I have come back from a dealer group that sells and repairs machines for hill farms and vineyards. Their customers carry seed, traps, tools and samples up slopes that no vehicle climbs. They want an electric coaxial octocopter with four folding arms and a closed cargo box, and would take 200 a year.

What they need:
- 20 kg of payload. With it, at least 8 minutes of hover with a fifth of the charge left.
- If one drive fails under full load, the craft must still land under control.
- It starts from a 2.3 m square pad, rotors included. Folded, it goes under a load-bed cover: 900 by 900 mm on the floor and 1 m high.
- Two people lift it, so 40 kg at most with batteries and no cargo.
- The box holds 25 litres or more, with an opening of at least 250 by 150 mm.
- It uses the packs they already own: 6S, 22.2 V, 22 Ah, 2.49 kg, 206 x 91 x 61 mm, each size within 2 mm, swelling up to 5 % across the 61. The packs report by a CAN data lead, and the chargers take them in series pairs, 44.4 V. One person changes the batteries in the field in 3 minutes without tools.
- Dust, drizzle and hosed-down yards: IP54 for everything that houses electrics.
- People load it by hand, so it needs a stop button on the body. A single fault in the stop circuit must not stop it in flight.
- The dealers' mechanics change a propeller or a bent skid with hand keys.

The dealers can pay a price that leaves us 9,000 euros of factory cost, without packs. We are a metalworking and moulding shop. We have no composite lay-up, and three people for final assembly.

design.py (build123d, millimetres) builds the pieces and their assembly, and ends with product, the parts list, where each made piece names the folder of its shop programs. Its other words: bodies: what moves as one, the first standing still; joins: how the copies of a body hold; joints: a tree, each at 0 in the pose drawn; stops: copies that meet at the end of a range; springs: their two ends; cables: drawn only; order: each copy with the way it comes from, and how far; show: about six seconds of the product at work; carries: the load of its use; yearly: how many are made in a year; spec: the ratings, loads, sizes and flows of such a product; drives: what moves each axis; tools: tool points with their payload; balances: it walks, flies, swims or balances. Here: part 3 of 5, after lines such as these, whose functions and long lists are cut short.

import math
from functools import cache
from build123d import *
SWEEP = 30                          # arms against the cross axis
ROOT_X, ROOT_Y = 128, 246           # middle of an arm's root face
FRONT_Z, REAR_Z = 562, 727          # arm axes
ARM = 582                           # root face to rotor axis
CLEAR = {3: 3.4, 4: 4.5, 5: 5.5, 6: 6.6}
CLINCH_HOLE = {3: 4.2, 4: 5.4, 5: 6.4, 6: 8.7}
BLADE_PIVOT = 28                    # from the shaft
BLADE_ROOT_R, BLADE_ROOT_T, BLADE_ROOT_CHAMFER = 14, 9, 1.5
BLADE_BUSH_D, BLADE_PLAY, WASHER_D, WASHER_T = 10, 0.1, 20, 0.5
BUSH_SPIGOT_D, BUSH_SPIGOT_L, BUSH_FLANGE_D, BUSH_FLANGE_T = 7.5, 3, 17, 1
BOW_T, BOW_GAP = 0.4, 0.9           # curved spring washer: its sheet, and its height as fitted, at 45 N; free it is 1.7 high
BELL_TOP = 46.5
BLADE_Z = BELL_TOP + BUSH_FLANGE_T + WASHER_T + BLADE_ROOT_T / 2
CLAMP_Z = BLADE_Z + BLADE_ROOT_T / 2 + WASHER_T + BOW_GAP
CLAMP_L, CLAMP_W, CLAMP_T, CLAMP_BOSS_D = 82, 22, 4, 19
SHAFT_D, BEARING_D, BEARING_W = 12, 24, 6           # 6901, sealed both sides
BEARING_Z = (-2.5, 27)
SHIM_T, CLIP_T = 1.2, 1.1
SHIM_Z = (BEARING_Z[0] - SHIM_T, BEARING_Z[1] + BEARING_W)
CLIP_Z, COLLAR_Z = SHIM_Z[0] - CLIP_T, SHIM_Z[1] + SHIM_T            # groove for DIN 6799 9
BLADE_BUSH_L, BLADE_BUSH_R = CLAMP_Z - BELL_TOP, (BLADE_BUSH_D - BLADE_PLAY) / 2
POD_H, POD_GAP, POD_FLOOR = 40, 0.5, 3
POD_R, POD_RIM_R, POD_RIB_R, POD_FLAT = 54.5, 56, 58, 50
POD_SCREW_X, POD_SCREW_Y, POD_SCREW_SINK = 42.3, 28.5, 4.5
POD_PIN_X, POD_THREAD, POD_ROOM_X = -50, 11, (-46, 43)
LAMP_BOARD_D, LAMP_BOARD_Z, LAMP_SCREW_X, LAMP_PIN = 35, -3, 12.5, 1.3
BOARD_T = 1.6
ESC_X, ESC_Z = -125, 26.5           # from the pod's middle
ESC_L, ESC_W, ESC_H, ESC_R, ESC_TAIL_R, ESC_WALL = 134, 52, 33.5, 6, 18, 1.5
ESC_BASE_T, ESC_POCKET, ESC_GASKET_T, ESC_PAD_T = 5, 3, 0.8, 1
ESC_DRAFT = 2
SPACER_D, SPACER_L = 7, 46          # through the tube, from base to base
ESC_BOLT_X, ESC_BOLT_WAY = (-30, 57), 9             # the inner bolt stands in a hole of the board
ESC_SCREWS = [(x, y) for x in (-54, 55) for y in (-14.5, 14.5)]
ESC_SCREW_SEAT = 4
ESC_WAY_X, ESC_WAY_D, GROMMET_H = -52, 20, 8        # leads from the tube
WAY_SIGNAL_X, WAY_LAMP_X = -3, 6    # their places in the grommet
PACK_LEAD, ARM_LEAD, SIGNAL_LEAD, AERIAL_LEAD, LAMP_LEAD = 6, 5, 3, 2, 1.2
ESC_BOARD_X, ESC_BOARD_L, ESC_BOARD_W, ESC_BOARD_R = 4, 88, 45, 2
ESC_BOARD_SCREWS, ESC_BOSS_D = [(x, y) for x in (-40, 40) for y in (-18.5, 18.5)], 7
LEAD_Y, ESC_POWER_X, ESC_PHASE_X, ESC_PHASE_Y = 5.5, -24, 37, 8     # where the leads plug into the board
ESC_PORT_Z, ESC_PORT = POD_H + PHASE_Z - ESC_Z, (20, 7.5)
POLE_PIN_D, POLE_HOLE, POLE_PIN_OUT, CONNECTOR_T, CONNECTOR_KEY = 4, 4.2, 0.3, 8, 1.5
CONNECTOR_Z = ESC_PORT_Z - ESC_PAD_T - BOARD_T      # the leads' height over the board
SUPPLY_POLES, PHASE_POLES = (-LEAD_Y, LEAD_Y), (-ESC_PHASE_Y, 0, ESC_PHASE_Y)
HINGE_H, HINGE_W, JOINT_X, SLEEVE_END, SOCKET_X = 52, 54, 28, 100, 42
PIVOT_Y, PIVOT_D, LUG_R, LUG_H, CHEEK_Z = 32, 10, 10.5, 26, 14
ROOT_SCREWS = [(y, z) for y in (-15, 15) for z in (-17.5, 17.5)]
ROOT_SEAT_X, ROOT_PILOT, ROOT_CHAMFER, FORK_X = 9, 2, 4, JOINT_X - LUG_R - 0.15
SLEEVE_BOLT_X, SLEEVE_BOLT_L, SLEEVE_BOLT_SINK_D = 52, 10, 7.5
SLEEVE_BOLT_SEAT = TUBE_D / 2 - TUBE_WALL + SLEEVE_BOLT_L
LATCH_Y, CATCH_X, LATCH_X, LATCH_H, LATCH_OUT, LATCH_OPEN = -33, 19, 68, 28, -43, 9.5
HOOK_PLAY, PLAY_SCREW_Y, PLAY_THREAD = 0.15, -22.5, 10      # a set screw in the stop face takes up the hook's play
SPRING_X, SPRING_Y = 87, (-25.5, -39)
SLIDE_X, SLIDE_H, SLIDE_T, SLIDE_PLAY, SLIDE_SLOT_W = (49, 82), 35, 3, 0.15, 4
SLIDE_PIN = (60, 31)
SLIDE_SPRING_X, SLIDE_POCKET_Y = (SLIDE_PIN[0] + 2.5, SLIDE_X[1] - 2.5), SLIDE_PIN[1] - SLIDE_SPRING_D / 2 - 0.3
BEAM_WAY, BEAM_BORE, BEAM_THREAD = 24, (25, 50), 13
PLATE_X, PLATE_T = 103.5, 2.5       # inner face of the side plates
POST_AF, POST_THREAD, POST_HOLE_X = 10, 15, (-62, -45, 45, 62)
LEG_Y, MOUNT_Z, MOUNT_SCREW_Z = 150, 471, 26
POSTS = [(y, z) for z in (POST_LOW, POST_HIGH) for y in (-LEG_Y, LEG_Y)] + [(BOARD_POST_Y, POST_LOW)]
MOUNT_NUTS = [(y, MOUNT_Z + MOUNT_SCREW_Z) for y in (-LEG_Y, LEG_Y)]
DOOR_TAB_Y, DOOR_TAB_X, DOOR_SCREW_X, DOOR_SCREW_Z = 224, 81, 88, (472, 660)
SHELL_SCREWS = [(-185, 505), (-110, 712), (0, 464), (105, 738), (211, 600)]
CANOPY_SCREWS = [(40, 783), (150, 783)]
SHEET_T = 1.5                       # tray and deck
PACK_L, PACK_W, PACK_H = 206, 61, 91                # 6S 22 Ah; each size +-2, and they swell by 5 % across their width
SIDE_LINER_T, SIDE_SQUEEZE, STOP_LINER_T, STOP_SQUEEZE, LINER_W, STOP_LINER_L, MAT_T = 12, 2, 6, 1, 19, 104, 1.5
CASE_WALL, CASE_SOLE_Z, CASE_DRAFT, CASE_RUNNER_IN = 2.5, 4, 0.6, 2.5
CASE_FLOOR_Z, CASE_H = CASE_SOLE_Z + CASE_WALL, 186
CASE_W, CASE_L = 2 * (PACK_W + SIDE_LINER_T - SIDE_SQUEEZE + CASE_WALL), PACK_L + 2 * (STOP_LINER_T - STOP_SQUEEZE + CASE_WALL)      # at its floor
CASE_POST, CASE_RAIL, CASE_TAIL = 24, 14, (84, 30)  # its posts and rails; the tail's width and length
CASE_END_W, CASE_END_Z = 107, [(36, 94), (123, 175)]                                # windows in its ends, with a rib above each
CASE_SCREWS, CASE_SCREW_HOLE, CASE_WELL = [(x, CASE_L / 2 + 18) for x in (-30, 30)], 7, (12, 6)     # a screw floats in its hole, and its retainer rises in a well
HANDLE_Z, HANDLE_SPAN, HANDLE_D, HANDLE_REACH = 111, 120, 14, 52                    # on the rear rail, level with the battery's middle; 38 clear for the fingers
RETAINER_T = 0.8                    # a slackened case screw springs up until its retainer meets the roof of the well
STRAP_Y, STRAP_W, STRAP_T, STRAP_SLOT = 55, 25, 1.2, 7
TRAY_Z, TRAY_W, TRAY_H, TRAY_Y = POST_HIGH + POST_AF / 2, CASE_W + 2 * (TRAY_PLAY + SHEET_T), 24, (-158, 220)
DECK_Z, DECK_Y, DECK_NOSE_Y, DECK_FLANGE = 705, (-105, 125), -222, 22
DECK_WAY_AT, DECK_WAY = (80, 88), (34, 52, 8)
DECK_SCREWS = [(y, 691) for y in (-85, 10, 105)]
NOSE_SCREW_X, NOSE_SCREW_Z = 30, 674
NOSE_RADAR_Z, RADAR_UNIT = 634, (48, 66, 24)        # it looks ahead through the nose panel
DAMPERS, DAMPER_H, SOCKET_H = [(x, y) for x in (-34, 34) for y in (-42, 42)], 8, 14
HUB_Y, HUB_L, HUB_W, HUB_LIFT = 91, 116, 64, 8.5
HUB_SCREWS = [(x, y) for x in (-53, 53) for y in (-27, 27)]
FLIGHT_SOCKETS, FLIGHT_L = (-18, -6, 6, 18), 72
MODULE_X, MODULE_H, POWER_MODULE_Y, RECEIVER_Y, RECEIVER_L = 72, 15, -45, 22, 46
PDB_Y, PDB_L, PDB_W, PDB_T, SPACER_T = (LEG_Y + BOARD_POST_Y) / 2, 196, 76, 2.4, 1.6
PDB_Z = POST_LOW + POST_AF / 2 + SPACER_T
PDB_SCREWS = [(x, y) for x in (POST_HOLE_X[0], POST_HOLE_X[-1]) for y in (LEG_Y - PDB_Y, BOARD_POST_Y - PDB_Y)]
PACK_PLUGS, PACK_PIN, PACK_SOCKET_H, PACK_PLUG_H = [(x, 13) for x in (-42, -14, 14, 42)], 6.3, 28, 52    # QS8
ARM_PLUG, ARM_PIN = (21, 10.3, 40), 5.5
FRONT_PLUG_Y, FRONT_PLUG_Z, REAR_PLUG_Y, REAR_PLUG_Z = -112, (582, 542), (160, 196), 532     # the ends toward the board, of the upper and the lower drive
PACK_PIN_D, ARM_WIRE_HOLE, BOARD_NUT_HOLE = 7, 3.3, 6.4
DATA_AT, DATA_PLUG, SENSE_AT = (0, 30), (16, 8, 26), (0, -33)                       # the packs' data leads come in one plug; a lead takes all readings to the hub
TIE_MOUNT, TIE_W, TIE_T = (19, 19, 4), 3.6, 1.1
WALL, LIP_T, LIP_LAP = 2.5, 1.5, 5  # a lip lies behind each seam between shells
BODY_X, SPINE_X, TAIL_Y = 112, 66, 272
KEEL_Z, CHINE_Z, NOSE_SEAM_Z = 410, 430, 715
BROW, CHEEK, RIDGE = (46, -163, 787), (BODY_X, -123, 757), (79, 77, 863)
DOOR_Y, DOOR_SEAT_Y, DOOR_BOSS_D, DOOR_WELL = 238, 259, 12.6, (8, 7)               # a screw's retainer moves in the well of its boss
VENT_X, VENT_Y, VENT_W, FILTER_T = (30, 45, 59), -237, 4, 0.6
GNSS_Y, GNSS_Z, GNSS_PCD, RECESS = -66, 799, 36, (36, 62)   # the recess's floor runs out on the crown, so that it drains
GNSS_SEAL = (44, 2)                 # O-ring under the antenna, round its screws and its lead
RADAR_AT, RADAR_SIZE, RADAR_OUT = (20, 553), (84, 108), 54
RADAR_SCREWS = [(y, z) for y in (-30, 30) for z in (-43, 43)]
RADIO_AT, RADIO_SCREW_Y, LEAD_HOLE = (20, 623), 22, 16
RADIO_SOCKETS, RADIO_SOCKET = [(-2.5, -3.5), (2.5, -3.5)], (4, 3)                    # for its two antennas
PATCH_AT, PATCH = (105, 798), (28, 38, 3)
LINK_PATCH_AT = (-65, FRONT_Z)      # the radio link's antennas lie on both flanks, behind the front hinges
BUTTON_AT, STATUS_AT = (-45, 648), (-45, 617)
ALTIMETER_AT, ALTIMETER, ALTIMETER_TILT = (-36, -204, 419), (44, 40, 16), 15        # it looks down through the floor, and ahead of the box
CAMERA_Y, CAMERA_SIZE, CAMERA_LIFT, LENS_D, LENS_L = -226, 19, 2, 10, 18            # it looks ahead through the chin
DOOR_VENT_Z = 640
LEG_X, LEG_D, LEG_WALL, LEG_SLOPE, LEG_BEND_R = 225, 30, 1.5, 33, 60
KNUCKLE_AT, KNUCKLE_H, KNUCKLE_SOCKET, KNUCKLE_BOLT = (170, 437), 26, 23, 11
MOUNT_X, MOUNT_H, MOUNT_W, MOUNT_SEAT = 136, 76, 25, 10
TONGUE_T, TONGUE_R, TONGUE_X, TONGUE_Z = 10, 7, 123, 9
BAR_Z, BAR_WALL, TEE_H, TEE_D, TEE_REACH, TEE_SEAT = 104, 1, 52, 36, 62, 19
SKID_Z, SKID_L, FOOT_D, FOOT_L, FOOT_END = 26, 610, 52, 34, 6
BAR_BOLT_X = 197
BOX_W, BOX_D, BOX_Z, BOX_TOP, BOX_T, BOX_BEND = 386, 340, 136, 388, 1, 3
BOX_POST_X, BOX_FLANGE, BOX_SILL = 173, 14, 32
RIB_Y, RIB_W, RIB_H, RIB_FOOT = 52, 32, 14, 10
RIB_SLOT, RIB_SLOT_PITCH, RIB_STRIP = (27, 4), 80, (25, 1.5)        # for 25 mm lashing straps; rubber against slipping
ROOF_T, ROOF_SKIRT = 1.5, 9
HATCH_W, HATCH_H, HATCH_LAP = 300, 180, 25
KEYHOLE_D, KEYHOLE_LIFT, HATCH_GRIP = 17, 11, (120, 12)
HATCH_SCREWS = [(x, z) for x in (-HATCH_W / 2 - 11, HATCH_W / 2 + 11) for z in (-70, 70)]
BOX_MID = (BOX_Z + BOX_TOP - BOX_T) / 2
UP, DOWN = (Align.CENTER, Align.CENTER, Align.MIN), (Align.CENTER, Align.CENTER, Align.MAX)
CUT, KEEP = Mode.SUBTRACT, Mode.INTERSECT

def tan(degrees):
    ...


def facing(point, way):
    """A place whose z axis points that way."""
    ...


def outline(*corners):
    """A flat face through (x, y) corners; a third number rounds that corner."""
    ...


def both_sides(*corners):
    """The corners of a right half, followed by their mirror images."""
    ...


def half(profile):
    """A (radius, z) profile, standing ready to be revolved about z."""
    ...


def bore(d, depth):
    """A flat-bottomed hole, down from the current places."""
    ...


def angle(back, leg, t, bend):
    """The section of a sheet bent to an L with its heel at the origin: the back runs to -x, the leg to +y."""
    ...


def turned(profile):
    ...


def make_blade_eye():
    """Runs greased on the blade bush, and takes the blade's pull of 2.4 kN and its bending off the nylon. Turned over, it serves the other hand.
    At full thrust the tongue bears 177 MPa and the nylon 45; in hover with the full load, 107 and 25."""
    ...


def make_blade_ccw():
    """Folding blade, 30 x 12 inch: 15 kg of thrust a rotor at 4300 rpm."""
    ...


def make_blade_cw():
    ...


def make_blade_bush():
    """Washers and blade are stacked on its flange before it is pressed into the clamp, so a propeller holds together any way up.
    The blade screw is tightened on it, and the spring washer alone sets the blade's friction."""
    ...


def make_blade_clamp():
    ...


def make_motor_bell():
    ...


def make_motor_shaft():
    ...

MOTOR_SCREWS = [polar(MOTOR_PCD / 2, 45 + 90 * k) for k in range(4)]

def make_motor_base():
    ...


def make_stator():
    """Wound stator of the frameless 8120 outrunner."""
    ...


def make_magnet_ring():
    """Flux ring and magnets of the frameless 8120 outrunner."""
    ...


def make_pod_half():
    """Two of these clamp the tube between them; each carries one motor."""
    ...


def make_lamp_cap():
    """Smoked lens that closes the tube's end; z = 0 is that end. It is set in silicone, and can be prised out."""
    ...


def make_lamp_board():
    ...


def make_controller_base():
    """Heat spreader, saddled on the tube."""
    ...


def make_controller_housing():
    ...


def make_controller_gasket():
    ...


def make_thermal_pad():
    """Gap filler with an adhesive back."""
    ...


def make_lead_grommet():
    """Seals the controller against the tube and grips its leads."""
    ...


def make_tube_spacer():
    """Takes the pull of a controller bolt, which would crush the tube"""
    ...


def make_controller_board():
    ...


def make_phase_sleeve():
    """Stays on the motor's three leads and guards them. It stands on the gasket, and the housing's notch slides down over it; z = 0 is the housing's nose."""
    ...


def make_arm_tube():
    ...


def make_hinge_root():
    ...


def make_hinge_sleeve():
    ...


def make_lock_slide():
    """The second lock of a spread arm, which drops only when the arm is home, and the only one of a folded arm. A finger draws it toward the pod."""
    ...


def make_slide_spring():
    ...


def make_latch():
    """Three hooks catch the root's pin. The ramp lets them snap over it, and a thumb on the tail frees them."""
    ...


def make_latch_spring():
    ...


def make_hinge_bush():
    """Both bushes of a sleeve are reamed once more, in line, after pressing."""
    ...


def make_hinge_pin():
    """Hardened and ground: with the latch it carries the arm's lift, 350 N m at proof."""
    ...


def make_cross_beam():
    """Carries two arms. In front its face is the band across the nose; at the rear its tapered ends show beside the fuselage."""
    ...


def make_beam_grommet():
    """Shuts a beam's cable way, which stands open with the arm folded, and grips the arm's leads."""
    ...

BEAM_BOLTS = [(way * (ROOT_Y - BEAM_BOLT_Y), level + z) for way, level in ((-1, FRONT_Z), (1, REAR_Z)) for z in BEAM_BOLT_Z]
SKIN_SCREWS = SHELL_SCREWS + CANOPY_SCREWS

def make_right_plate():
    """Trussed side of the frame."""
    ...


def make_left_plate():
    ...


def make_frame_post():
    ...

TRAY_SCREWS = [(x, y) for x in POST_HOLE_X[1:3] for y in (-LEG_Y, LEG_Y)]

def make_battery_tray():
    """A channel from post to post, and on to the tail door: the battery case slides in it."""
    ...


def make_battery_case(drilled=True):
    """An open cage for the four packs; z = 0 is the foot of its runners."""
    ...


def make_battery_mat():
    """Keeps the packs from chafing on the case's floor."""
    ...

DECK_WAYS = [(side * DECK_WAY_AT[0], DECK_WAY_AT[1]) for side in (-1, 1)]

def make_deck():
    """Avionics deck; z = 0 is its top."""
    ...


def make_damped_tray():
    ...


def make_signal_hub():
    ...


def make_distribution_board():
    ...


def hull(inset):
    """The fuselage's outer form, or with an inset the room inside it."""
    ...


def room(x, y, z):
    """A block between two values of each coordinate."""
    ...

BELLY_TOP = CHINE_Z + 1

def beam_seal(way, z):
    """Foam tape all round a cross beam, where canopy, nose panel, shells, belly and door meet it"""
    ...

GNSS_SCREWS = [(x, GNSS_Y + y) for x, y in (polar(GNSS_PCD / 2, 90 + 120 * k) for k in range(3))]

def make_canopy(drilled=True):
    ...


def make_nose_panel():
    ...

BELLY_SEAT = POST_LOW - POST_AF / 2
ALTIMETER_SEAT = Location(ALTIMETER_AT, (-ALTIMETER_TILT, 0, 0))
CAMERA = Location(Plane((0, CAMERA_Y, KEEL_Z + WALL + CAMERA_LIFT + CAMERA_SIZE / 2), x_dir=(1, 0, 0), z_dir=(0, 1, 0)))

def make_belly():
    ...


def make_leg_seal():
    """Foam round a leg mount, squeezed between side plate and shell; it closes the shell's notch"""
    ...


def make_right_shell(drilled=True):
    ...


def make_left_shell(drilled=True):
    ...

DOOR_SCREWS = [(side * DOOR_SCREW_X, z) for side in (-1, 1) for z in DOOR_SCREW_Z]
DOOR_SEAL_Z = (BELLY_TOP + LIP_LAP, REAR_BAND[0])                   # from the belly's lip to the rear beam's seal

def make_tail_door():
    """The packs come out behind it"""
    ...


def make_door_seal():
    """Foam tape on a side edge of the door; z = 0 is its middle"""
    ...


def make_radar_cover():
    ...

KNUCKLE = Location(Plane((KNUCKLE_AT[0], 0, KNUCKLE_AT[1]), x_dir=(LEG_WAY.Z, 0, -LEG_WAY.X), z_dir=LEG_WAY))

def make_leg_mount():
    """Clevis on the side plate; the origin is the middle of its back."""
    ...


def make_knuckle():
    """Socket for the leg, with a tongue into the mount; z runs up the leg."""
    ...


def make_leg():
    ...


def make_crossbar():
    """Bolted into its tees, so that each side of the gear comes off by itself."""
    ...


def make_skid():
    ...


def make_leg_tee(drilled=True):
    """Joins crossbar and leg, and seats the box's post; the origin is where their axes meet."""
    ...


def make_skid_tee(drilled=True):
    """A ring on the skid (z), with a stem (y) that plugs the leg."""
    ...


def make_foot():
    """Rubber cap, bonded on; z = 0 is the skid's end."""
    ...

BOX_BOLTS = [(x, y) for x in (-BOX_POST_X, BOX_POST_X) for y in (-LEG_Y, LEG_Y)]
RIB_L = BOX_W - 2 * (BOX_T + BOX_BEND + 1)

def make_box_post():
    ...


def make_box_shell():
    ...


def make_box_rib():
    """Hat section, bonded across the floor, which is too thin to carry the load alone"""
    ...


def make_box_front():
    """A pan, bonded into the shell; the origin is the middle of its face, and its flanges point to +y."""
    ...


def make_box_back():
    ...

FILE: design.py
@cache
def make_box_hatch():
    """It hangs by keyholes on its four thumb screws, which stay in the box: slacken them, and lift it off by its lip."""
    height, (grip_w, grip_out) = HATCH_H + HATCH_LAP, HATCH_GRIP
    with BuildPart() as hatch:
        with BuildSketch():
            RectangleRounded(HATCH_W + 2 * HATCH_LAP, height, 15)
            with Locations(*[(x, y - KEYHOLE_LIFT) for x, y in HATCH_SCREWS]):
                Circle(KEYHOLE_D / 2, mode=CUT)
            with Locations(*[(x, y - KEYHOLE_LIFT / 2) for x, y in HATCH_SCREWS]):
                SlotCenterToCenter(KEYHOLE_LIFT, CLEAR[4], rotation=90, mode=CUT)
        extrude(amount=BOX_T)
        heel = Plane((0, -height / 2 - 4, 0), x_dir=(0, -1, 0), z_dir=(-1, 0, 0))
        extrude(heel * angle(6, grip_out, BOX_T, BOX_T), amount=grip_w / 2, both=True)
    return hatch.part


def roof_body(grow, skirt=ROOF_SKIRT):
    """The room under the roof, or grown by its wall the outside; z = 0 is the box's top."""
    with BuildPart() as body:
        flare = grow + (skirt - ROOF_SKIRT) * tan(4)
        with BuildSketch(Plane.XY.offset(-skirt)):
            RectangleRounded(BOX_W + 2.6 + 2 * flare, BOX_D + 8 + 2 * flare, 4.5 + flare)
        extrude(amount=skirt + grow, taper=4)
        fillet(body.edges().group_by(Axis.Z)[-1], 3 + grow)
    return body.part


@cache
def make_box_roof():
    with BuildPart() as roof:
        add(roof_body(ROOF_T))
        add(roof_body(0), mode=CUT)
    return roof.part


# ================================================================ Standard parts
CAP_HEAD = {4: (7, 4, 3), 5: (8.5, 5, 4), 6: (10, 6, 5)}                                # ISO 4762: across, high, key
BUTTON_HEAD = {3: (5.7, 1.65, 2), 4: (7.6, 2.2, 2.5), 5: (9.5, 2.75, 3), 6: (10.5, 3.3, 4)}     # ISO 7380
PAN_HEAD = {2.2: (4.2, 1.8), 2.9: (5.5, 2.4), 4.2: (8, 3.5)}
HEX_HEAD = {4.2: (7, 3)}                                                                # ISO 1479: flats, high
LOCK_NUT = {4: (7, 3.2, 5), 5: (8, 4.7, 6.2)}                                           # ISO 10511: flats, hexagon, in all
CLINCH_NUT = {3: (6.3, 1.5), 4: (7.9, 2), 5: (8.7, 2), 6: (11, 4)}


def socket_screw(d, length, head, top, key):
    with BuildPart() as screw:
        revolve(half([(0, -length), (0.4 * d, -length), (d / 2, 0.1 * d - length), *head, (0, top)]), Axis.Z)
        with BuildSketch(Plane.XY.offset(top)):
            RegularPolygon(key / 2, 6, major_radius=False)
        extrude(amount=-0.5 * key, mode=CUT)
    return screw.part


@cache
def cap_screw(d, length):
    across, high, key = CAP_HEAD[d]
    return socket_screw(d, length, [(d / 2, 0), (across / 2, 0), (across / 2, 0.9 * high), (0.45 * across, high)], high, key)


@cache
def button_screw(d, length):
    across, high, key = BUTTON_HEAD[d]
    return socket_screw(d, length, [(d / 2, 0), (across / 2, 0), (across / 2, 0.15 * high), (0.42 * across, 0.5 * high), (0.24 * across, high)], high, key)


@cache
def set_screw(d, length):
    return socket_screw(d, length, [(d / 2, 0)], 0, d / 2)


@cache
def tapping_screw(d, length):
    across, high = PAN_HEAD[d]
    return turned([(0, -length), (0.1 * d, -length), (d / 2, 0.8 * d - length), (d / 2, 0), (across / 2, 0), (across / 2, 0.55 * high), (0.33 * across, high), (0, high)])


@cache
def hex_tapping_screw(d, length):
    """For a spanner, where a mechanic has to undo it in the field."""
    flats, high = HEX_HEAD[d]
    with BuildPart() as screw:
        revolve(half([(0, -length), (0.1 * d, -length), (d / 2, 0.8 * d - length), (d / 2, 0), (0, 0)]), Axis.Z)
        with BuildSketch():
            RegularPolygon(flats / 2, 6, major_radius=False)
        extrude(amount=high)
    return screw.part

@cache
def thumb_screw(d, length, across, high):
    """DIN 653, flat knurled head."""
    return turned([(0, -length), (d / 2 - 0.4, -length), (d / 2, 0.4 - length), (d / 2, 0), (across / 2, 0), (across / 2, high, 0.3 * high), (0, high)])


@cache
def hex_nut(d, flats, hexagon, height):
    with BuildPart() as nut:
        with BuildSketch():
            RegularPolygon(flats / 2, 6, major_radius=False)
        extrude(amount=hexagon)
        Cylinder(0.46 * flats, height, align=UP)
        Hole(d / 2)
    return nut.part


def lock_nut(d):
    return hex_nut(d, *LOCK_NUT[d])


@cache
def clinch_nut(d):
    across, high = CLINCH_NUT[d]
    return turned([(d / 2, -0.9), (CLINCH_HOLE[d] / 2, -0.9), (CLINCH_HOLE[d] / 2, 0), (across / 2, 0), (across / 2, high), (d / 2, high)])


@cache
def make_board_nut():
    """Broaching nut M4. Its knurl, 6.8 across, cuts into the board, and is left off"""
    return turned([(2, -1.5), (BOARD_NUT_HOLE / 2, -1.5), (BOARD_NUT_HOLE / 2, 0), (4.4, 0), (4.4, 2), (2, 2)])


@cache
def ring(inside, outside, height):
    return turned([(inside / 2, 0), (outside / 2, 0), (outside / 2, height), (inside / 2, height)])


@cache
def make_spring_washer():
    """Bowed across one axis: its two edges lie on z = 0, and its crown bears on the clamp."""
    reach = WASHER_D / 2
    with BuildPart() as washer:
        with BuildSketch(Plane.XZ):
            with BuildLine():
                for z in (0, BOW_T):
                    ThreePointArc((-reach, z), (0, z + BOW_GAP - BOW_T), (reach, z))
                for x in (-reach, reach):
                    Line((x, 0), (x, BOW_T))
            make_face()
        extrude(amount=reach, both=True)
        add(ring(BLADE_BUSH_D + 0.5, WASHER_D - 0.2, 2 * BOW_GAP), mode=KEEP)
    return washer.part


@cache
def o_ring(inside, cord):
    with BuildPart() as seal:
        Torus((inside + cord) / 2, cord / 2)
    return seal.part


@cache
def dowel(d, length):
    return turned([(0, 0), (0.4 * d, 0), (d / 2, 0.1 * d), (d / 2, length - 0.1 * d), (0.4 * d, length), (0, length)])


@cache
def e_clip(groove, outside, t):
    with BuildPart() as clip:
        with BuildSketch():
            Circle(outside / 2)
            Circle(groove / 2, mode=CUT)
            Rectangle(outside, 0.85 * groove, align=(Align.MIN, Align.CENTER), mode=CUT)
        extrude(amount=t)
    return clip.part


# ================================================================ Bought units
@cache
def module(length, width, height, radius=3):
    """A boxed unit that stands on z = 0."""
    with BuildPart() as unit:
        with BuildSketch():
            RectangleRounded(length, width, radius)
        extrude(amount=height)
        chamfer(unit.edges().group_by(Axis.Z)[-1], min(radius, height) / 3)
    return unit.part


@cache
def make_flight_controller():
    with BuildPart() as unit:
        add(module(50, FLIGHT_L, 22))
        with Locations((0, 0, 22)), GridLocations(5, 0, 7, 1):      # cooling ribs
            Box(2.5, 48, 4, mode=CUT)
        with Locations(*[(x, FLIGHT_L / 2, SOCKET_H) for x in FLIGHT_SOCKETS], (0, -FLIGHT_L / 2, SOCKET_H)):     # keyed sockets
            Box(10, 8, 7)
    return unit.part


@cache
def make_antenna():
    with BuildPart() as unit:
        revolve(half([(0, 0), (26, 0), (26, 18), (31.5, 19, 0.8), (31.5, 56), (30.5, 57), (31.5, 58), (31.5, 64, 1), (28.5, 65), (28.5, 77, 5), (0, 77)]), Axis.Z)
        add(ring(GNSS_SEAL[0], GNSS_SEAL[0] + 2.8 * GNSS_SEAL[1], 0.75 * GNSS_SEAL[1]), mode=CUT)
        with Locations(*[facing((x, y - GNSS_Y, 0), (0, 0, -1)) for x, y in GNSS_SCREWS]):
            bore(3, 7)
    return unit.part


@cache
def make_radio():
    with BuildPart() as unit:
        add(module(64, 42, 18, 4))
        with Locations(*[facing((x, 0, 0), (0, 0, -1)) for x in (-RADIO_SCREW_Y, RADIO_SCREW_Y)]):
            bore(3, 7)
        with Locations(*RADIO_SOCKETS):                             # MMCX, reached through the shell's hole
            Cylinder(RADIO_SOCKET[0] / 2, RADIO_SOCKET[1], align=DOWN)
    return unit.part


@cache
def make_stop_button():
    return turned([(0, -26), (7, -26), (7, -14), (8, -14), (8, 0), (9, 0), (9, 8), (8, 8), (8, 9.5), (9, 9.5), (9, 16, 1.5), (0, 16)])


@cache
def sensor(length, width, height, lens, reach):
    """A unit that looks out through a round hole in the skin."""
    with BuildPart() as unit:
        add(module(length, width, height))
        Cylinder(lens / 2, reach, align=DOWN)
    return unit.part


@cache
def keyed_connector(poles):
    """A header with its right-angle plug, whose leads enter along x. Two cut corners let them mate one way only."""
    x, y, key = CONNECTOR_T / 2, poles[-1] + CONNECTOR_T / 2, CONNECTOR_KEY
    with BuildPart() as connector:
        extrude(outline((-x, -y), (x, -y), *both_sides((x, y - key), (x - key, y))), amount=CONNECTOR_Z + 3)
        with Locations((0, 0, CONNECTOR_Z - 6)), GridLocations(CONNECTOR_T, 0, 2, 1):      # where the plug meets the header
            Box(1, 2 * y, 0.6, mode=CUT)
        with Locations(*[(0, pole) for pole in poles]):
            Cylinder(POLE_PIN_D / 2, BOARD_T + POLE_PIN_OUT, align=DOWN)
    return connector.part


@cache
def make_damper():
    return turned([(0, -5), (1.5, -5), (1.5, 0), (4.5, 0), (4.5, 1), (3.5, 4), (4.5, 7), (4.5, DAMPER_H), (1.5, DAMPER_H), (1.5, 3), (0, 3)])


@cache
def make_strap():
    """Round the four packs and the case's floor, whose underside is z = 0."""
    top = CASE_WALL + MAT_T + 2 * PACK_H
    with BuildPart() as strap:
        with BuildSketch(Plane.XZ):
            for grow, mode in ((STRAP_T, Mode.ADD), (0, CUT)):
                add(outline(*both_sides((PACK_W + grow, -grow, 2 + grow), (PACK_W + grow, top + grow, 4 + grow))), mode=mode)
        extrude(amount=STRAP_W / 2, both=True)
    return strap.part


@cache
def chin_filter(side):
    """Stuck over the three air inlets of one side, and round the crease that runs through the outer one."""
    with BuildPart() as mesh:
        add(hull(WALL))
        add(hull(WALL + FILTER_T), mode=CUT)
        add(room(sorted((side * (VENT_X[0] - 5), side * (VENT_X[-1] + 5))), (VENT_Y - 8, VENT_Y + 8), (KEEL_Z + WALL + 1, BELLY_TOP)), mode=KEEP)
    return mesh.part


@cache
def make_edge_guard():
    """Grommet strip round a way in the deck; z = 0 is the deck's top."""
    length, width, radius = DECK_WAY
    with BuildPart() as guard:
        for z, height, lap in ((0, 1, 1.5), (-SHEET_T, SHEET_T, 0), (-SHEET_T - 1, 1, 0.6)):
            with BuildSketch(Plane.XY.offset(z)):
                RectangleRounded(length + 2 * lap, width + 2 * lap, radius + lap)
                RectangleRounded(length - 3, width - 3, radius - 1.5, mode=CUT)
            extrude(amount=height)
    return guard.part


@cache
def tie(width, height):
    """A stick-on mount that stands on z = 0, with its tie drawn tight round so much, which runs along x."""
    with BuildPart() as mount:
        add(module(*TIE_MOUNT))
        with BuildSketch(Plane.YZ):
            with Locations((0, TIE_MOUNT[2] + height / 2)):
                RectangleRounded(width + 2 * TIE_T, height + 2 * TIE_T, TIE_T + 1)
                RectangleRounded(width, height, 1, mode=CUT)
        extrude(amount=TIE_W / 2, both=True)
    return mount.part


@cache
def make_arm_connector():
    """Both halves, mated, with the leads along x; the origin is the end of the half that is tied down."""
    width, thick, length = ARM_PLUG
    with BuildPart() as connector:
        with BuildSketch(Plane.YZ):
            add(outline((-width / 2, -thick / 2, 1), (width / 2 - 3, -thick / 2), (width / 2, 3 - thick / 2), (width / 2, thick / 2 - 3), (width / 2 - 3, thick / 2), (-width / 2, thick / 2, 1)))
        extrude(amount=length, dir=(1, 0, 0))
        with Locations(*[(x, 0, z) for x in (length / 2, length - 12, length - 9, length - 6) for z in (-thick / 2, thick / 2)]):     # the joint, and the plug's grip
            Box(1, width, 1, mode=CUT)
    return connector.part


@cache
def make_battery_handle():
    """A bow that stands on z = 0, with a tapped insert in each foot."""
    feet = [(x, 0, 0) for x in (-HANDLE_SPAN / 2, HANDLE_SPAN / 2)]
    with BuildPart() as handle:
        with BuildLine() as path:
            FilletPolyline(feet[0], *[(x, 0, HANDLE_REACH - HANDLE_D / 2) for x, _, _ in feet], feet[1], radius=HANDLE_D)
        with BuildSketch(Plane(feet[0])):
            Circle(HANDLE_D / 2)
        sweep(path=path.line)
        with Locations(*[facing(foot, (0, 0, -1)) for foot in feet]):
            bore(5, 12)
    return handle.part


def retainer(d, outside):
    """A nylon washer that grips a thread, and keeps its screw in the piece."""
    return ring(d - 0.08, outside, RETAINER_T)


PACK_PLUG, PACK_PLUG_NOSE = (26, 13.5), (22.4, 10, 12)


@cache
def make_pack_socket():
    with BuildPart() as socket:
        add(module(*PACK_PLUG, PACK_SOCKET_H))
        with BuildSketch(Plane.XY.offset(PACK_SOCKET_H)):
            SlotOverall(*PACK_PLUG_NOSE[:2])
        extrude(amount=-PACK_PLUG_NOSE[2], mode=CUT)
    return socket.part


@cache
def make_pack_plug():
    with BuildPart() as plug:
        add(module(*PACK_PLUG, PACK_PLUG_H - PACK_SOCKET_H))
        with BuildSketch():
            SlotOverall(*PACK_PLUG_NOSE[:2])
        extrude(amount=-PACK_PLUG_NOSE[2])
    return plug.part


@cache
def make_pack():
    with BuildPart() as pack:
        with BuildSketch(Plane.XZ):
            RectangleRounded(PACK_W, PACK_H, 4)
        extrude(amount=PACK_L / 2, both=True)
    return pack.part


# ================================================================ Places
OVER = Rot(180, 0, 0)               # turned over about x
ARM_NAMES = ["front left", "front right", "rear left", "rear right"]
ARM_SIDES = [(-1, -1), (1, -1), (-1, 1), (1, 1)]
HEADINGS = [90 - x * (90 - y * SWEEP) for x, y in ARM_SIDES]
ARMS = [Location((x * ROOT_X, y * ROOT_Y, FRONT_Z if y < 0 else REAR_Z), (0, 0, heading)) for (x, y), heading in zip(ARM_SIDES, HEADINGS)]
PIVOT_SIDES = [-x * y for x, y in ARM_SIDES]                        # each pivot faces midships
HINGES = [arm if side > 0 else arm * OVER for arm, side in zip(ARMS, PIVOT_SIDES)]
PIVOTS = [arm * Pos(JOINT_X, side * PIVOT_Y, 0) for arm, side in zip(ARMS, PIVOT_SIDES)]
LATCH_PINS = [arm * Pos(LATCH_X, side * LATCH_Y, 0) for arm, side in zip(ARMS, PIVOT_SIDES)]
PODS = [arm * Pos(ARM, 0, 0) * turn for arm in ARMS for turn in (Location(), OVER)]            # upper, lower
DRIVE_NAMES = [f"{arm} {level}" for arm in ARM_NAMES for level in ("upper", "lower")]
MOTORS = [pod * Pos(0, 0, POD_H) for pod in PODS]
ESCS = [pod * Pos(ESC_X, 0, ESC_Z) for pod in PODS]
ESC_BOARDS = [esc * Pos(ESC_BOARD_X, 0, ESC_PAD_T) for esc in ESCS]
PORT = Pos(ESC_L / 2 - ESC_PORT_Z * tan(ESC_DRAFT), 0, ESC_PORT_Z) * Rot(0, -ESC_DRAFT, 0) * Location(Plane.YZ)
LAMPS = [arm * Location(Plane.YZ.offset(ARM + POD_FLAT)) for arm in ARMS]
ROTORS = [Location(motor.position, (180 * (k % 2), 0, 0)) for k, motor in enumerate(MOTORS)]
SPINS = [x * y * level for x, y in ARM_SIDES for level in (1, -1)]  # 1: anticlockwise from above
BLADE_SEATS = [rotor * Pos(x, 0, BELL_TOP) for rotor in ROTORS for x in (BLADE_PIVOT, -BLADE_PIVOT)]
BLADES = [Location((seat * Pos(0, 0, BLADE_Z - BELL_TOP)).position, (0, 0, 180 * (k % 2))) for k, seat in enumerate(BLADE_SEATS)]
BEAMS = [Pos(0, -ROOT_Y, FRONT_Z), Location((0, ROOT_Y, REAR_Z), (0, 0, 180))]
FLANKS = [Location(), Rot(0, 0, 180)]                               # right, left
LEGS = [flank * Pos(0, y, 0) for flank in FLANKS for y in (-LEG_Y, LEG_Y)]
MIDSHIPS = [Location(), OVER] * 2                                   # screw heads face the other leg of that side
MOUNTS = [leg * Pos(PLATE_X + PLATE_T, 0, MOUNT_Z) * turn for leg, turn in zip(LEGS, MIDSHIPS)]
TEES = [leg * Pos(LEG_X, 0, BAR_Z) * turn for leg, turn in zip(LEGS, MIDSHIPS)]
SKID_TEES = [leg * Location(Plane((LEG_X, 0, SKID_Z), x_dir=(-way, 0, 0), z_dir=(0, way, 0))) for leg, way in zip(LEGS, (1, -1, 1, -1))]
KNUCKLE_BOLTS = [leg * KNUCKLE * facing((0, 0, KNUCKLE_BOLT), (0, -way, 0)) for leg, way in zip(LEGS, (1, -1, 1, -1))]
BOX_ENDS = [flank * Pos(0, -BOX_D / 2, BOX_MID) for flank in FLANKS]
HATCH = Location(Plane((0, BOX_D / 2, BOX_MID), x_dir=(-1, 0, 0), z_dir=(0, 1, 0)))
PDB = Pos(0, PDB_Y, PDB_Z)
HUB = Pos(0, HUB_Y, DECK_Z + HUB_LIFT)
DAMPED_Z = DECK_Z + DAMPER_H
PLATE_OUT = PLATE_X + PLATE_T
CASE_Z = TRAY_Z + SHEET_T
PACKS = [(x, 0, CASE_Z + CASE_FLOOR_Z + MAT_T + z) for z in (PACK_H / 2, 1.5 * PACK_H) for x in (-PACK_W / 2, PACK_W / 2)]
SIDE_WALLS, END_WALLS = [[flank * Rot(0, 0, turn) * Pos(0, CASE_WALL - size / 2, CASE_Z + CASE_FLOOR_Z) * Rot(CASE_DRAFT - 90, 0, 0) for flank in FLANKS]
                         for turn, size in ((90, CASE_W), (0, CASE_L))]             # inside the case, with y down its wall
SIDE_LINERS = [wall * Pos(way * (CASE_L / 2 - CASE_POST + LINER_W / 2), (CASE_FLOOR_Z - CASE_H) / 2) * Rot(0, 0, 90) for wall in SIDE_WALLS for way in (-1, 1)]
STOP_LINERS = [wall * Pos(0, CASE_FLOOR_Z - sill + LINER_W / 2 + 2) for wall in END_WALLS for sill, _ in CASE_END_Z]
NOSE_RADAR = Location(Plane((0, DECK_NOSE_Y, NOSE_RADAR_Z), x_dir=(0, 0, 1), z_dir=(0, -1, 0)))


def on_flank(side, x, y, z):
    """A place on the right (1) or left (-1), looking out, with its x axis fore and aft."""
    return Location(Plane((side * x, y, z), x_dir=(0, side, 0), z_dir=(side, 0, 0)))


def on_both_flanks(x, holes):
    return [on_flank(side, x, y, z) for side in (1, -1) for y, z in holes]


def canopy_side(z):
    return BODY_X - (z - CHEEK[2]) / 60


def inside(side, x, y, z, upright=False):
    """A place on the inner face of a plate, flange or shell, with its x axis level or upright."""
    return Location(Plane((side * x, y, z), x_dir=(0, 0, 1) if upright else (0, -1, 0), z_dir=(-side, 0, 0)))


HANDLE = END_WALLS[1] * Pos(0, CASE_FLOOR_Z - HANDLE_Z, -CASE_WALL) * OVER
DOOR_SEALS = [Pos(0, 0, sum(DOOR_SEAL_Z) / 2) * Rot(0, turn, 0) for turn in (0, 180)]
# The harness lies flat on side plates, deck and shells, tied every 130 mm at most where the battery passes, and 10 mm or more from it.
PLUG_TIE_AT, RIBBON_PITCH, THIN_PITCH = 10, ARM_LEAD + 0.2, SIGNAL_LEAD + 0.1       # from a connector's end; leads side by side
PLUG_X = PLATE_X - TIE_MOUNT[2] - ARM_PLUG[1] / 2
PLUG_SEATS = [inside(x, PLUG_X, FRONT_PLUG_Y, FRONT_PLUG_Z[lower]) if y < 0 else inside(x, PLUG_X, REAR_PLUG_Y[lower], REAR_PLUG_Z, True) for x, y in ARM_SIDES for lower in (0, 1)]
ARM_PLUGS = [seat * OVER if name.startswith("rear") and name.endswith("upper") else seat for seat, name in zip(PLUG_SEATS, DRIVE_NAMES)]    # so that no pair crosses over
DROP_Y, CHORD_Z, RISER_Y, FEED_Y, FLANGE_Z = -86, 447, 194, 134, DECK_Z - DECK_FLANGE + TIE_MOUNT[0] / 2      # where the leads run
EDGE_X, EDGE_TIE_Y, NOSE_TIE_AT, SHELL_TIE_Z = 92, -88, (-152, 626), 620
FLANGE_X, SHELL_X = PLATE_X - SHEET_T, BODY_X - WALL
SIDES = {1: "Right", -1: "Left"}
# Each tie: what it is stuck on, and its place
PLUG_TIES = [(f"{SIDES[ARM_SIDES[k // 2][0]]} plate-1", at * Pos(PLUG_TIE_AT, 0, PLUG_X - PLATE_X)) for k, at in enumerate(PLUG_SEATS)]
LEAD_TIES = [(f"{name} plate-1", inside(side, PLATE_X, *at)) for side, name in SIDES.items() for at in ((DROP_Y, 513, True), (-40, CHORD_Z), (65, CHORD_Z), (RISER_Y, 640, True))]
SIGNAL_TIES = [("Deck-1", at) for side in SIDES for at in (*[inside(side, FLANGE_X, y, FLANGE_Z) for y in (45, -8 if side < 0 else -60)], Pos(side * EDGE_X, EDGE_TIE_Y, DECK_Z) * Rot(0, 0, 90))]
SIGNAL_TIES += [(f"{name} plate-1", inside(side, PLATE_X, *NOSE_TIE_AT, True)) for side, name in SIDES.items()]
SIGNAL_CLIPS = [(f"{name} plate-1", inside(side, PLATE_X, FEED_Y, z, True)) for side, name in SIDES.items() for z in (535, 655)]
SIGNAL_CLIPS += [("Left shell-1", inside(-1, SHELL_X, y, SHELL_TIE_Z, True)) for y in (RADAR_AT[0], LINK_PATCH_AT[0])] + [("Right shell-1", inside(1, SHELL_X, -25, 580))]


if __name__ == "__main__":
    assembly = Compound(children=[
        # Frame
        *[at * make_cross_beam() for at in BEAMS],  # Cross beam
        Location() * make_right_plate(),  # Right plate-1
        Location() * make_left_plate(),  # Left plate-1
        *[at * button_screw(6, 12) for at in on_both_flanks(PLATE_OUT, BEAM_BOLTS)],  # Beam screw
        *[facing((x, DOOR_TAB_Y - PLATE_T, z), (0, -1, 0)) * clinch_nut(4) for x, z in DOOR_SCREWS],  # Door nut
        *[at * OVER * clinch_nut(3) for at in on_both_flanks(PLATE_X, SKIN_SCREWS)],  # Skin nut
        *[Pos(0, y, z) * make_frame_post() for y, z in POSTS],  # Frame post
        *[at * button_screw(5, 14) for at in on_both_flanks(PLATE_OUT, POSTS[2:])],  # Post screw
        *[at * OVER * clinch_nut(5) for at in on_both_flanks(PLATE_X, MOUNT_NUTS)],  # Mount nut
        Pos(0, 0, TRAY_Z) * make_battery_tray(),  # Battery tray-1
        *[Pos(x, y, TRAY_Z) * OVER * clinch_nut(5) for x, y in CASE_SCREWS],  # Case nut
        *[Pos(x, y, TRAY_Z + SHEET_T) * button_screw(4, 10) for x, y in TRAY_SCREWS],  # Tray screw
        Pos(0, 0, DECK_Z) * make_deck(),  # Deck-1
        *[at * button_screw(3, 6) for at in on_both_flanks(PLATE_OUT, DECK_SCREWS)],  # Deck screw
        *[at * OVER * clinch_nut(3) for at in on_both_flanks(PLATE_X - SHEET_T, DECK_SCREWS)],  # Deck nut
        *[Pos(x, y, DECK_Z - SHEET_T) * OVER * clinch_nut(3) for x, y in DAMPERS],  # Damper nut
        *[Pos(x, y, DECK_Z) * make_edge_guard() for x, y in DECK_WAYS],  # Edge guard
        # Supply and avionics
        Pos(0, 0, CASE_Z) * make_battery_case(),  # Battery case-1
        Pos(0, 0, CASE_Z + CASE_FLOOR_Z) * make_battery_mat(),  # Battery mat-1
        *[at * module(CASE_H - 16, LINER_W, SIDE_LINER_T, 1) for at in SIDE_LINERS],  # Side liner
        *[at * module(STOP_LINER_L, LINER_W, STOP_LINER_T, 1) for at in STOP_LINERS],  # Stop liner
        *[Pos(at) * make_pack() for at in PACKS],  # Battery pack
        *[Pos(0, y, CASE_Z + CASE_SOLE_Z) * make_strap() for y in (-STRAP_Y, STRAP_Y)],  # Battery strap
        *[Pos(x, y, CASE_Z + CASE_WELL[1] + CASE_WALL) * thumb_screw(5, 12, 20, 8) for x, y in CASE_SCREWS],  # Case screw
        *[Pos(x, y, CASE_Z + 0.3) * retainer(5, 9.5) for x, y in CASE_SCREWS],  # Case retainer
        HANDLE * make_battery_handle(),  # Battery handle-1
        *[HANDLE * Pos(x, 0, -CASE_WALL) * OVER * button_screw(5, 12) for x in (-HANDLE_SPAN / 2, HANDLE_SPAN / 2)],  # Handle screw
        PDB * make_distribution_board(),  # Distribution board-1
        *[PDB * Pos(x, y, -SPACER_T) * ring(4.3, 9, SPACER_T) for x, y in PDB_SCREWS],  # Board spacer
        *[PDB * Pos(x, y, PDB_T) * make_board_nut() for x, y in PDB_SCREWS],  # Distribution nut
        *[PDB * Pos(x, y, -SPACER_T - POST_AF) * OVER * button_screw(4, 16) for x, y in PDB_SCREWS],  # Distribution screw
        *[PDB * Pos(x, y, PDB_T) * make_pack_socket() for x, y in PACK_PLUGS],  # Pack socket
        *[PDB * Pos(x, y, PDB_T + PACK_SOCKET_H) * make_pack_plug() for x, y in PACK_PLUGS],  # Pack plug
        PDB * Pos(*DATA_AT, PDB_T) * module(*DATA_PLUG, 1),  # Data connector-1
        *[at * make_arm_connector() for at in ARM_PLUGS],  # Arm connector
        *[at * tie(*ARM_PLUG[:2]) for _, at in PLUG_TIES],  # Plug tie
        *[at * tie(4 * RIBBON_PITCH, ARM_LEAD) for _, at in LEAD_TIES],  # Lead tie
        *[at * tie(5 * THIN_PITCH, SIGNAL_LEAD) for _, at in SIGNAL_TIES],  # Signal tie
        *[at * tie(2 * THIN_PITCH, SIGNAL_LEAD) for _, at in SIGNAL_CLIPS],  # Signal clip
        *[Pos(x, y, DECK_Z) * make_damper() for x, y in DAMPERS],  # Damper
        Pos(0, 0, DAMPED_Z) * make_damped_tray(),  # Damped tray-1
        *[Pos(x, y, DAMPED_Z + SHEET_T) * button_screw(3, 5) for x, y in DAMPERS],  # Damper screw
        Pos(0, 0, DAMPED_Z + SHEET_T) * make_flight_controller(),  # Flight controller-1
        *[HUB * Pos(x, y, -HUB_LIFT - SHEET_T) * ring(3, CLINCH_HOLE[3], HUB_LIFT + SHEET_T) for x, y in HUB_SCREWS],  # Hub standoff
        HUB * make_signal_hub(),  # Signal hub-1
        *[HUB * Pos(x, y, BOARD_T) * button_screw(3, 6) for x, y in HUB_SCREWS],  # Hub screw
        *[Pos(side * MODULE_X, POWER_MODULE_Y, DECK_Z) * module(36, 54, MODULE_H) for side in (1, -1)],  # Power module
        *[Pos(side * MODULE_X, RECEIVER_Y, DECK_Z) * module(32, RECEIVER_L, MODULE_H) for side in (1, -1)],  # Receiver
        # Skin and its fittings
        *[at * make_leg_seal() for at in on_both_flanks(PLATE_OUT, [(y, MOUNT_Z) for y in (-LEG_Y, LEG_Y)])],  # Leg seal
        Location() * beam_seal(-1, FRONT_Z),  # Front beam seal-1
        Location() * beam_seal(1, REAR_Z),  # Rear beam seal-1
        Location() * make_right_shell(),  # Right shell-1
        Location() * make_left_shell(),  # Left shell-1
        *[at * button_screw(3, 8) for at in on_both_flanks(PLATE_OUT + WALL, SHELL_SCREWS)],  # Shell screw
        Location() * make_canopy(),  # Canopy-1
        *[at * button_screw(3, 10) for at in on_both_flanks(canopy_side(CANOPY_SCREWS[0][1] - 2.9), CANOPY_SCREWS)],  # Canopy screw
        Location() * make_nose_panel(),  # Nose panel-1
        *[facing((x, DECK_NOSE_Y + SHEET_T, NOSE_SCREW_Z), (0, 1, 0)) * tapping_screw(4.2, 13) for x in (-NOSE_SCREW_X, NOSE_SCREW_X)],  # Nose screw
        Location() * make_belly(),  # Belly-1
        *[Pos(x, y, BELLY_SEAT - WALL) * OVER * button_screw(4, 10) for x, y in TRAY_SCREWS],  # Belly screw
        Location() * chin_filter(1),  # Right chin filter-1
        Location() * chin_filter(-1),  # Left chin filter-1
        Location() * make_tail_door(),  # Tail door-1
        Location(Plane.XZ.offset(WALL - TAIL_Y)) * Pos(0, DOOR_VENT_Z) * module(104, 58, FILTER_T),  # Door filter-1
        *[at * make_door_seal() for at in DOOR_SEALS],  # Door seal
        *[facing((x, DOOR_SEAT_Y, z), (0, 1, 0)) * thumb_screw(4, 40, 16, 3.5) for x, z in DOOR_SCREWS],  # Door screw
        *[facing((x, DOOR_TAB_Y + 0.3, z), (0, 1, 0)) * retainer(4, 7) for x, z in DOOR_SCREWS],  # Door retainer
        Pos(0, GNSS_Y, GNSS_Z) * make_antenna(),  # Satellite antenna-1
        Pos(0, GNSS_Y, GNSS_Z + 0.375 * GNSS_SEAL[1]) * o_ring(*GNSS_SEAL),  # Antenna seal-1
        *[Pos(x, y, GNSS_Z - WALL) * OVER * button_screw(3, 8) for x, y in GNSS_SCREWS],  # Antenna screw
        *[at * Rot(-math.degrees(math.atan(1 / 60)), 0, 0) * module(*PATCH) for at in on_both_flanks(canopy_side(PATCH_AT[1]), [PATCH_AT])],  # Patch antenna
        *[at * module(*PATCH) for at in on_both_flanks(BODY_X, [LINK_PATCH_AT])],  # Patch antenna
        on_flank(-1, BODY_X, *RADAR_AT) * make_radar_cover(),  # Radar cover-1
        *[at * module(*RADAR_UNIT) for at in (on_flank(-1, BODY_X, *RADAR_AT), NOSE_RADAR)],  # Obstacle radar
        *[on_flank(-1, BODY_X - WALL, *RADAR_AT) * Pos(y, z) * OVER * tapping_screw(2.9, 13) for y, z in RADAR_SCREWS],  # Radar screw
        on_flank(1, BODY_X, *RADIO_AT) * make_radio(),  # Radio link-1
        *[on_flank(1, BODY_X - WALL, *RADIO_AT) * Pos(y, 0) * OVER * button_screw(3, 8) for y in (-RADIO_SCREW_Y, RADIO_SCREW_Y)],  # Radio screw
        on_flank(-1, BODY_X, *BUTTON_AT) * make_stop_button(),  # Stop button-1
        on_flank(-1, BODY_X - WALL, *BUTTON_AT) * OVER * hex_nut(16, 19, 3, 3),  # Button nut-1
        on_flank(-1, BODY_X, *STATUS_AT) * sensor(30, 20, 5, 7.8, WALL),  # Status lamp-1
        ALTIMETER_SEAT * module(*ALTIMETER),  # Height radar-1
        CAMERA * sensor(CAMERA_SIZE, CAMERA_SIZE, 20, LENS_D, LENS_L),  # Pilot camera-1
        # Hinges and arms
        *[at * Location(Plane.YZ.offset(-BEAM_WAY)) * make_beam_grommet() for at in ARMS],  # Beam grommet
        *[at * make_hinge_root() for at in HINGES],  # Hinge root
        *[at * facing((ROOT_SEAT_X, y, z), (1, 0, 0)) * cap_screw(6, 20) for at in HINGES for y, z in ROOT_SCREWS],  # Root screw
        *[at * Pos(CATCH_X, LATCH_Y, -LATCH_H / 2) * dowel(6, LATCH_H) for at in HINGES],  # Catch pin
        *[at * facing((JOINT_X, PLAY_SCREW_Y, 0), (1, 0, 0)) * set_screw(4, 8) for at in HINGES],  # Play screw
        *[at * make_hinge_pin() for at in PIVOTS],  # Hinge pin
        *[at * Pos(0, 0, -27.15) * e_clip(8, 16, 1) for at in PIVOTS],  # Hinge clip
        *[at * make_hinge_sleeve() for at in HINGES],  # Hinge sleeve
        *[at * turn * Pos(0, 0, LUG_H / 2) * make_hinge_bush() for at in PIVOTS for turn in (Location(), OVER)],  # Hinge bush
        *[at * facing((SLEEVE_BOLT_X, SLEEVE_BOLT_SEAT, 0), (0, 1, 0)) * cap_screw(4, SLEEVE_BOLT_L) for at in HINGES],  # Sleeve screw
        *[at * make_latch() for at in HINGES],  # Latch
        *[at * Pos(0, 0, -LATCH_H / 2) * dowel(5, LATCH_H) for at in LATCH_PINS],  # Latch pin
        *[at * facing((SPRING_X, SPRING_Y[0], 0), (0, -1, 0)) * make_latch_spring() for at in HINGES],  # Latch spring
        *[at * make_lock_slide() for at in HINGES],  # Lock slide
        *[at * Pos(*SLIDE_PIN, -SLIDE_H / 2) * dowel(5, SLIDE_H) for at in HINGES],  # Slide pin

        *[at * facing((SLIDE_SPRING_X[0], SLIDE_PIN[1], 0), (1, 0, 0)) * make_slide_spring() for at in HINGES],  # Slide spring
        *[at * make_arm_tube() for at in HINGES],  # Arm tube
        *[at * make_pod_half() for at in PODS],  # Pod half
        *[at * Pos(x, POD_SCREW_Y, POD_H - POD_SCREW_SINK) * cap_screw(4, 45) for at in PODS for x in (-POD_SCREW_X, POD_SCREW_X)],  # Pod screw
        *[at * Pos(POD_PIN_X, 0, POD_H - 20) * dowel(4, 20) for at in PODS],  # Pod pin
        *[at * make_lamp_cap() for at in LAMPS],  # Lamp cap
        *[at * Pos(0, 0, LAMP_BOARD_Z - BOARD_T) * make_lamp_board() for at in LAMPS],  # Lamp board
        *[at * Pos(x, 0, LAMP_BOARD_Z - BOARD_T) * OVER * tapping_screw(2.2, 6.5) for at in LAMPS for x in (-LAMP_SCREW_X, LAMP_SCREW_X)],  # Lamp screw
        # Speed controllers
        *[at * make_controller_base() for at in ESCS],  # Controller base
        *[at * Pos(ESC_WAY_X, 0) * make_lead_grommet() for at in ESCS],  # Lead grommet
        *[at * Pos(ESC_WAY_X + WAY_LAMP_X, 0, -GROMMET_H) * dowel(2.5, GROMMET_H) for at in ESCS[1::2]],  # Blanking pin
        *[at * Pos(ARM + ESC_X + x, 0, -SPACER_L / 2) * make_tube_spacer() for at in ARMS for x in ESC_BOLT_X],  # Tube spacer
        *[at * Pos(x, 0) * cap_screw(4, 60) for at in ESCS[::2] for x in ESC_BOLT_X],  # Controller bolt
        *[at * Pos(x, 0) * lock_nut(4) for at in ESCS[1::2] for x in ESC_BOLT_X],  # Controller nut
        *[at * Pos(0, 0, -ESC_PAD_T) * make_thermal_pad() for at in ESC_BOARDS],  # Thermal pad
        *[at * make_controller_board() for at in ESC_BOARDS],  # Controller board
        *[at * Pos(ESC_POWER_X, 0, BOARD_T) * keyed_connector(SUPPLY_POLES) for at in ESC_BOARDS],  # Supply connector
        *[at * Pos(ESC_PHASE_X, 0, BOARD_T) * keyed_connector(PHASE_POLES) for at in ESC_BOARDS],  # Phase connector
        *[at * Pos(x, y, BOARD_T) * button_screw(3, 6) for at in ESC_BOARDS for x, y in ESC_BOARD_SCREWS],  # Board screw
        *[at * make_controller_gasket() for at in ESCS],  # Controller gasket
        *[at * make_controller_housing() for at in ESCS],  # Controller housing
        *[at * Pos(x, y, ESC_SCREW_SEAT) * button_screw(3, 8) for at in ESCS for x, y in ESC_SCREWS],  # Housing screw
        *[at * PORT * make_phase_sleeve() for at in ESCS],  # Phase sleeve
        # Motors
        *[at * make_motor_base() for at in MOTORS],  # Motor base
        *[at * Pos(x, y, -POD_FLOOR) * OVER * button_screw(4, 12) for at in MOTORS for x, y in MOTOR_SCREWS],  # Motor screw
        *[at * make_stator() for at in MOTORS],  # Stator
        *[at * Pos(0, 0, z) * ring(16.4, BEARING_D, BEARING_W) for at in MOTORS for z in BEARING_Z],  # Bearing outer ring
        *[at * Pos(0, 0, z) * ring(SHAFT_D, 15.8, BEARING_W) for at in ROTORS for z in BEARING_Z],  # Bearing inner ring
        *[at * make_motor_shaft() for at in ROTORS],  # Motor shaft
        *[at * Pos(0, 0, SHIM_Z[k % 2]) * ring(12.1, 15.8, SHIM_T) for k, at in enumerate(ROTORS)],  # Thrust shim
        *[at * Pos(0, 0, SHIM_Z[1 - k % 2]) * ring(12.1, 15.8, SHIM_T) for k, at in enumerate(ROTORS)],  # Wave washer
        *[at * Pos(0, 0, CLIP_Z) * e_clip(9, 18.5, CLIP_T) for at in ROTORS],  # Shaft clip
        *[at * make_motor_bell() for at in ROTORS],  # Motor bell
        *[at * make_magnet_ring() for at in ROTORS],  # Magnet ring
        # Rotors
        *[at * make_blade_ccw() for k, at in enumerate(BLADES) if SPINS[k // 2] > 0],  # Anticlockwise blade
        *[at * make_blade_cw() for k, at in enumerate(BLADES) if SPINS[k // 2] < 0],  # Clockwise blade
        *[at * (Location() if SPINS[k // 2] > 0 else OVER) * make_blade_eye() for k, at in enumerate(BLADES)],  # Blade eye
        *[at * make_blade_bush() for at in BLADE_SEATS],  # Blade bush
        *[at * Pos(0, 0, BUSH_FLANGE_T + z) * ring(BLADE_BUSH_D, WASHER_D, WASHER_T) for at in BLADE_SEATS for z in (0, WASHER_T + BLADE_ROOT_T)],  # Blade washer
        *[at * Pos(0, 0, BLADE_BUSH_L - BOW_GAP) * make_spring_washer() for at in BLADE_SEATS],  # Blade spring washer
        *[at * make_blade_clamp() for at in ROTORS],  # Blade clamp
        *[at * Pos(0, 0, CLAMP_Z + CLAMP_T - BELL_TOP) * button_screw(6, 25) for at in BLADE_SEATS],  # Blade screw
        *[at * Pos(0, 0, CLAMP_Z + CLAMP_T) * button_screw(5, 20) for at in ROTORS],  # Shaft screw
        # Landing gear
        *[at * make_leg_mount() for at in MOUNTS],  # Leg mount
        *[at * facing((MOUNT_SEAT, 0, z), (1, 0, 0)) * cap_screw(5, 25) for at in MOUNTS for z in (-MOUNT_SCREW_Z, MOUNT_SCREW_Z)],  # Mount screw
        *[at * KNUCKLE * make_knuckle() for at in LEGS],  # Knuckle
        *[at * facing((TONGUE_X - PLATE_OUT, MOUNT_W / 2, z), (0, 1, 0)) * button_screw(5, 25) for at in MOUNTS for z in (-TONGUE_Z, TONGUE_Z)],  # Clevis screw
        *[at * make_leg() for at in LEGS],  # Leg
        *[at * Pos(0, 0, 17.5) * button_screw(5, 45) for at in KNUCKLE_BOLTS],  # Knuckle bolt
        *[at * OVER * Pos(0, 0, 17.5) * lock_nut(5) for at in KNUCKLE_BOLTS],  # Knuckle nut
        *[at * make_leg_tee() for at in TEES],  # Leg tee
        *[at * facing((0, TEE_D / 2 + 0.2, 0), (0, 1, 0)) * hex_tapping_screw(4.2, 13) for at in TEES],  # Hexagon tee screw
        *[Pos(0, y, BAR_Z) * make_crossbar() for y in (-LEG_Y, LEG_Y)],  # Crossbar
        *[at * Pos(BAR_BOLT_X, 0, BAR_Z + TEE_D / 2 - 0.3) * button_screw(4, 45) for at in LEGS],  # Crossbar bolt
        *[at * Pos(BAR_BOLT_X, 0, BAR_Z - TEE_D / 2 + 0.3) * OVER * lock_nut(4) for at in LEGS],  # Crossbar nut
        *[at * make_skid_tee() for at in SKID_TEES],  # Skid tee
        *[at * Location(Plane.YZ.offset(LEG_X)) * Pos(0, SKID_Z) * make_skid() for at in FLANKS],  # Skid
        *[at * facing((LEG_X + TEE_D / 2 + 0.2, 0, SKID_Z), (1, 0, 0)) * button_screw(4, 45) for at in LEGS],  # Skid bolt
        *[at * facing((LEG_X - TEE_D / 2 - 0.2, 0, SKID_Z), (-1, 0, 0)) * lock_nut(4) for at in LEGS],  # Skid nut
        *[at * facing((LEG_X, way * SKID_L / 2, SKID_Z), (0, way, 0)) * make_foot() for at in FLANKS for way in (-1, 1)],  # Foot
        # Cargo box
        Location() * make_box_shell(),  # Box shell-1
        *[Pos(0, y, BOX_Z + BOX_T) * make_box_rib() for y in (-RIB_Y, RIB_Y)],  # Box rib
        *[Pos(0, y, BOX_Z + BOX_T + RIB_H) * module(RIB_L - 6, *RIB_STRIP) for y in (-RIB_Y, RIB_Y)],  # Rib strip
        BOX_ENDS[0] * make_box_front(),  # Box front-1
        BOX_ENDS[1] * make_box_back(),  # Box back-1
        Pos(0, 0, BOX_TOP) * make_box_roof(),  # Box roof-1
        HATCH * make_box_hatch(),  # Box hatch-1
        *[HATCH * Pos(x, z, -BOX_T) * OVER * clinch_nut(4) for x, z in HATCH_SCREWS],  # Hatch nut
        *[HATCH * Pos(x, z, BOX_T) * thumb_screw(4, 8, 16, 3.5) for x, z in HATCH_SCREWS],  # Hatch screw
        *[Pos(x, y, BOX_Z + 2 * BOX_T) * clinch_nut(6) for x, y in BOX_BOLTS],  # Box nut
        *[at * Pos(BOX_POST_X, 0, BAR_Z + TEE_SEAT) * make_box_post() for at in LEGS],  # Box post
        *[Pos(x, y, BAR_Z - TEE_SEAT) * OVER * thumb_screw(6, 60, 18, 8) for x, y in BOX_BOLTS],  # Box screw
    ])


# ================================================================ Product
def copies(name, first, count=1):
    """The names of so many copies, from the one with this index on."""
    return [f"{name}-{first + k + 1}" for k in range(count)]


def share(k, *names):
    """The copies that belong to unit k; a name may come with how many each unit has."""
    return [copy for name in names for copy in (copies(name[0], k * name[1], name[1]) if isinstance(name, tuple) else copies(name, k))]


def one(name, k=0):
    return f"{name}-{k + 1}"


def point(place, *at):
    return [round(v, 2) for v in (place * Pos(*at)).position] if at else [round(v, 2) for v in place.position]


def way(place, *along):
    return [round(v, 4) for v in (place * Pos(*along)).position - place.position]


def blade(k):
    """The copy that is blade k; each rotor has two."""
    return one("Anticlockwise blade" if SPINS[k // 2] > 0 else "Clockwise blade", sum(SPINS[j // 2] == SPINS[k // 2] for j in range(k)))


ALU, HARD_ALU, SHEET_ALU, NYLON = "aluminium 6061-T6", "aluminium 7075-T6", "aluminium 5052-H32", "PA6-GF30"
ANODISED, DARK, CARBON, GUNMETAL = [f"{colour} anodised" for colour in ("#1d1d20", "#303035", "#232322", "#45454c")]
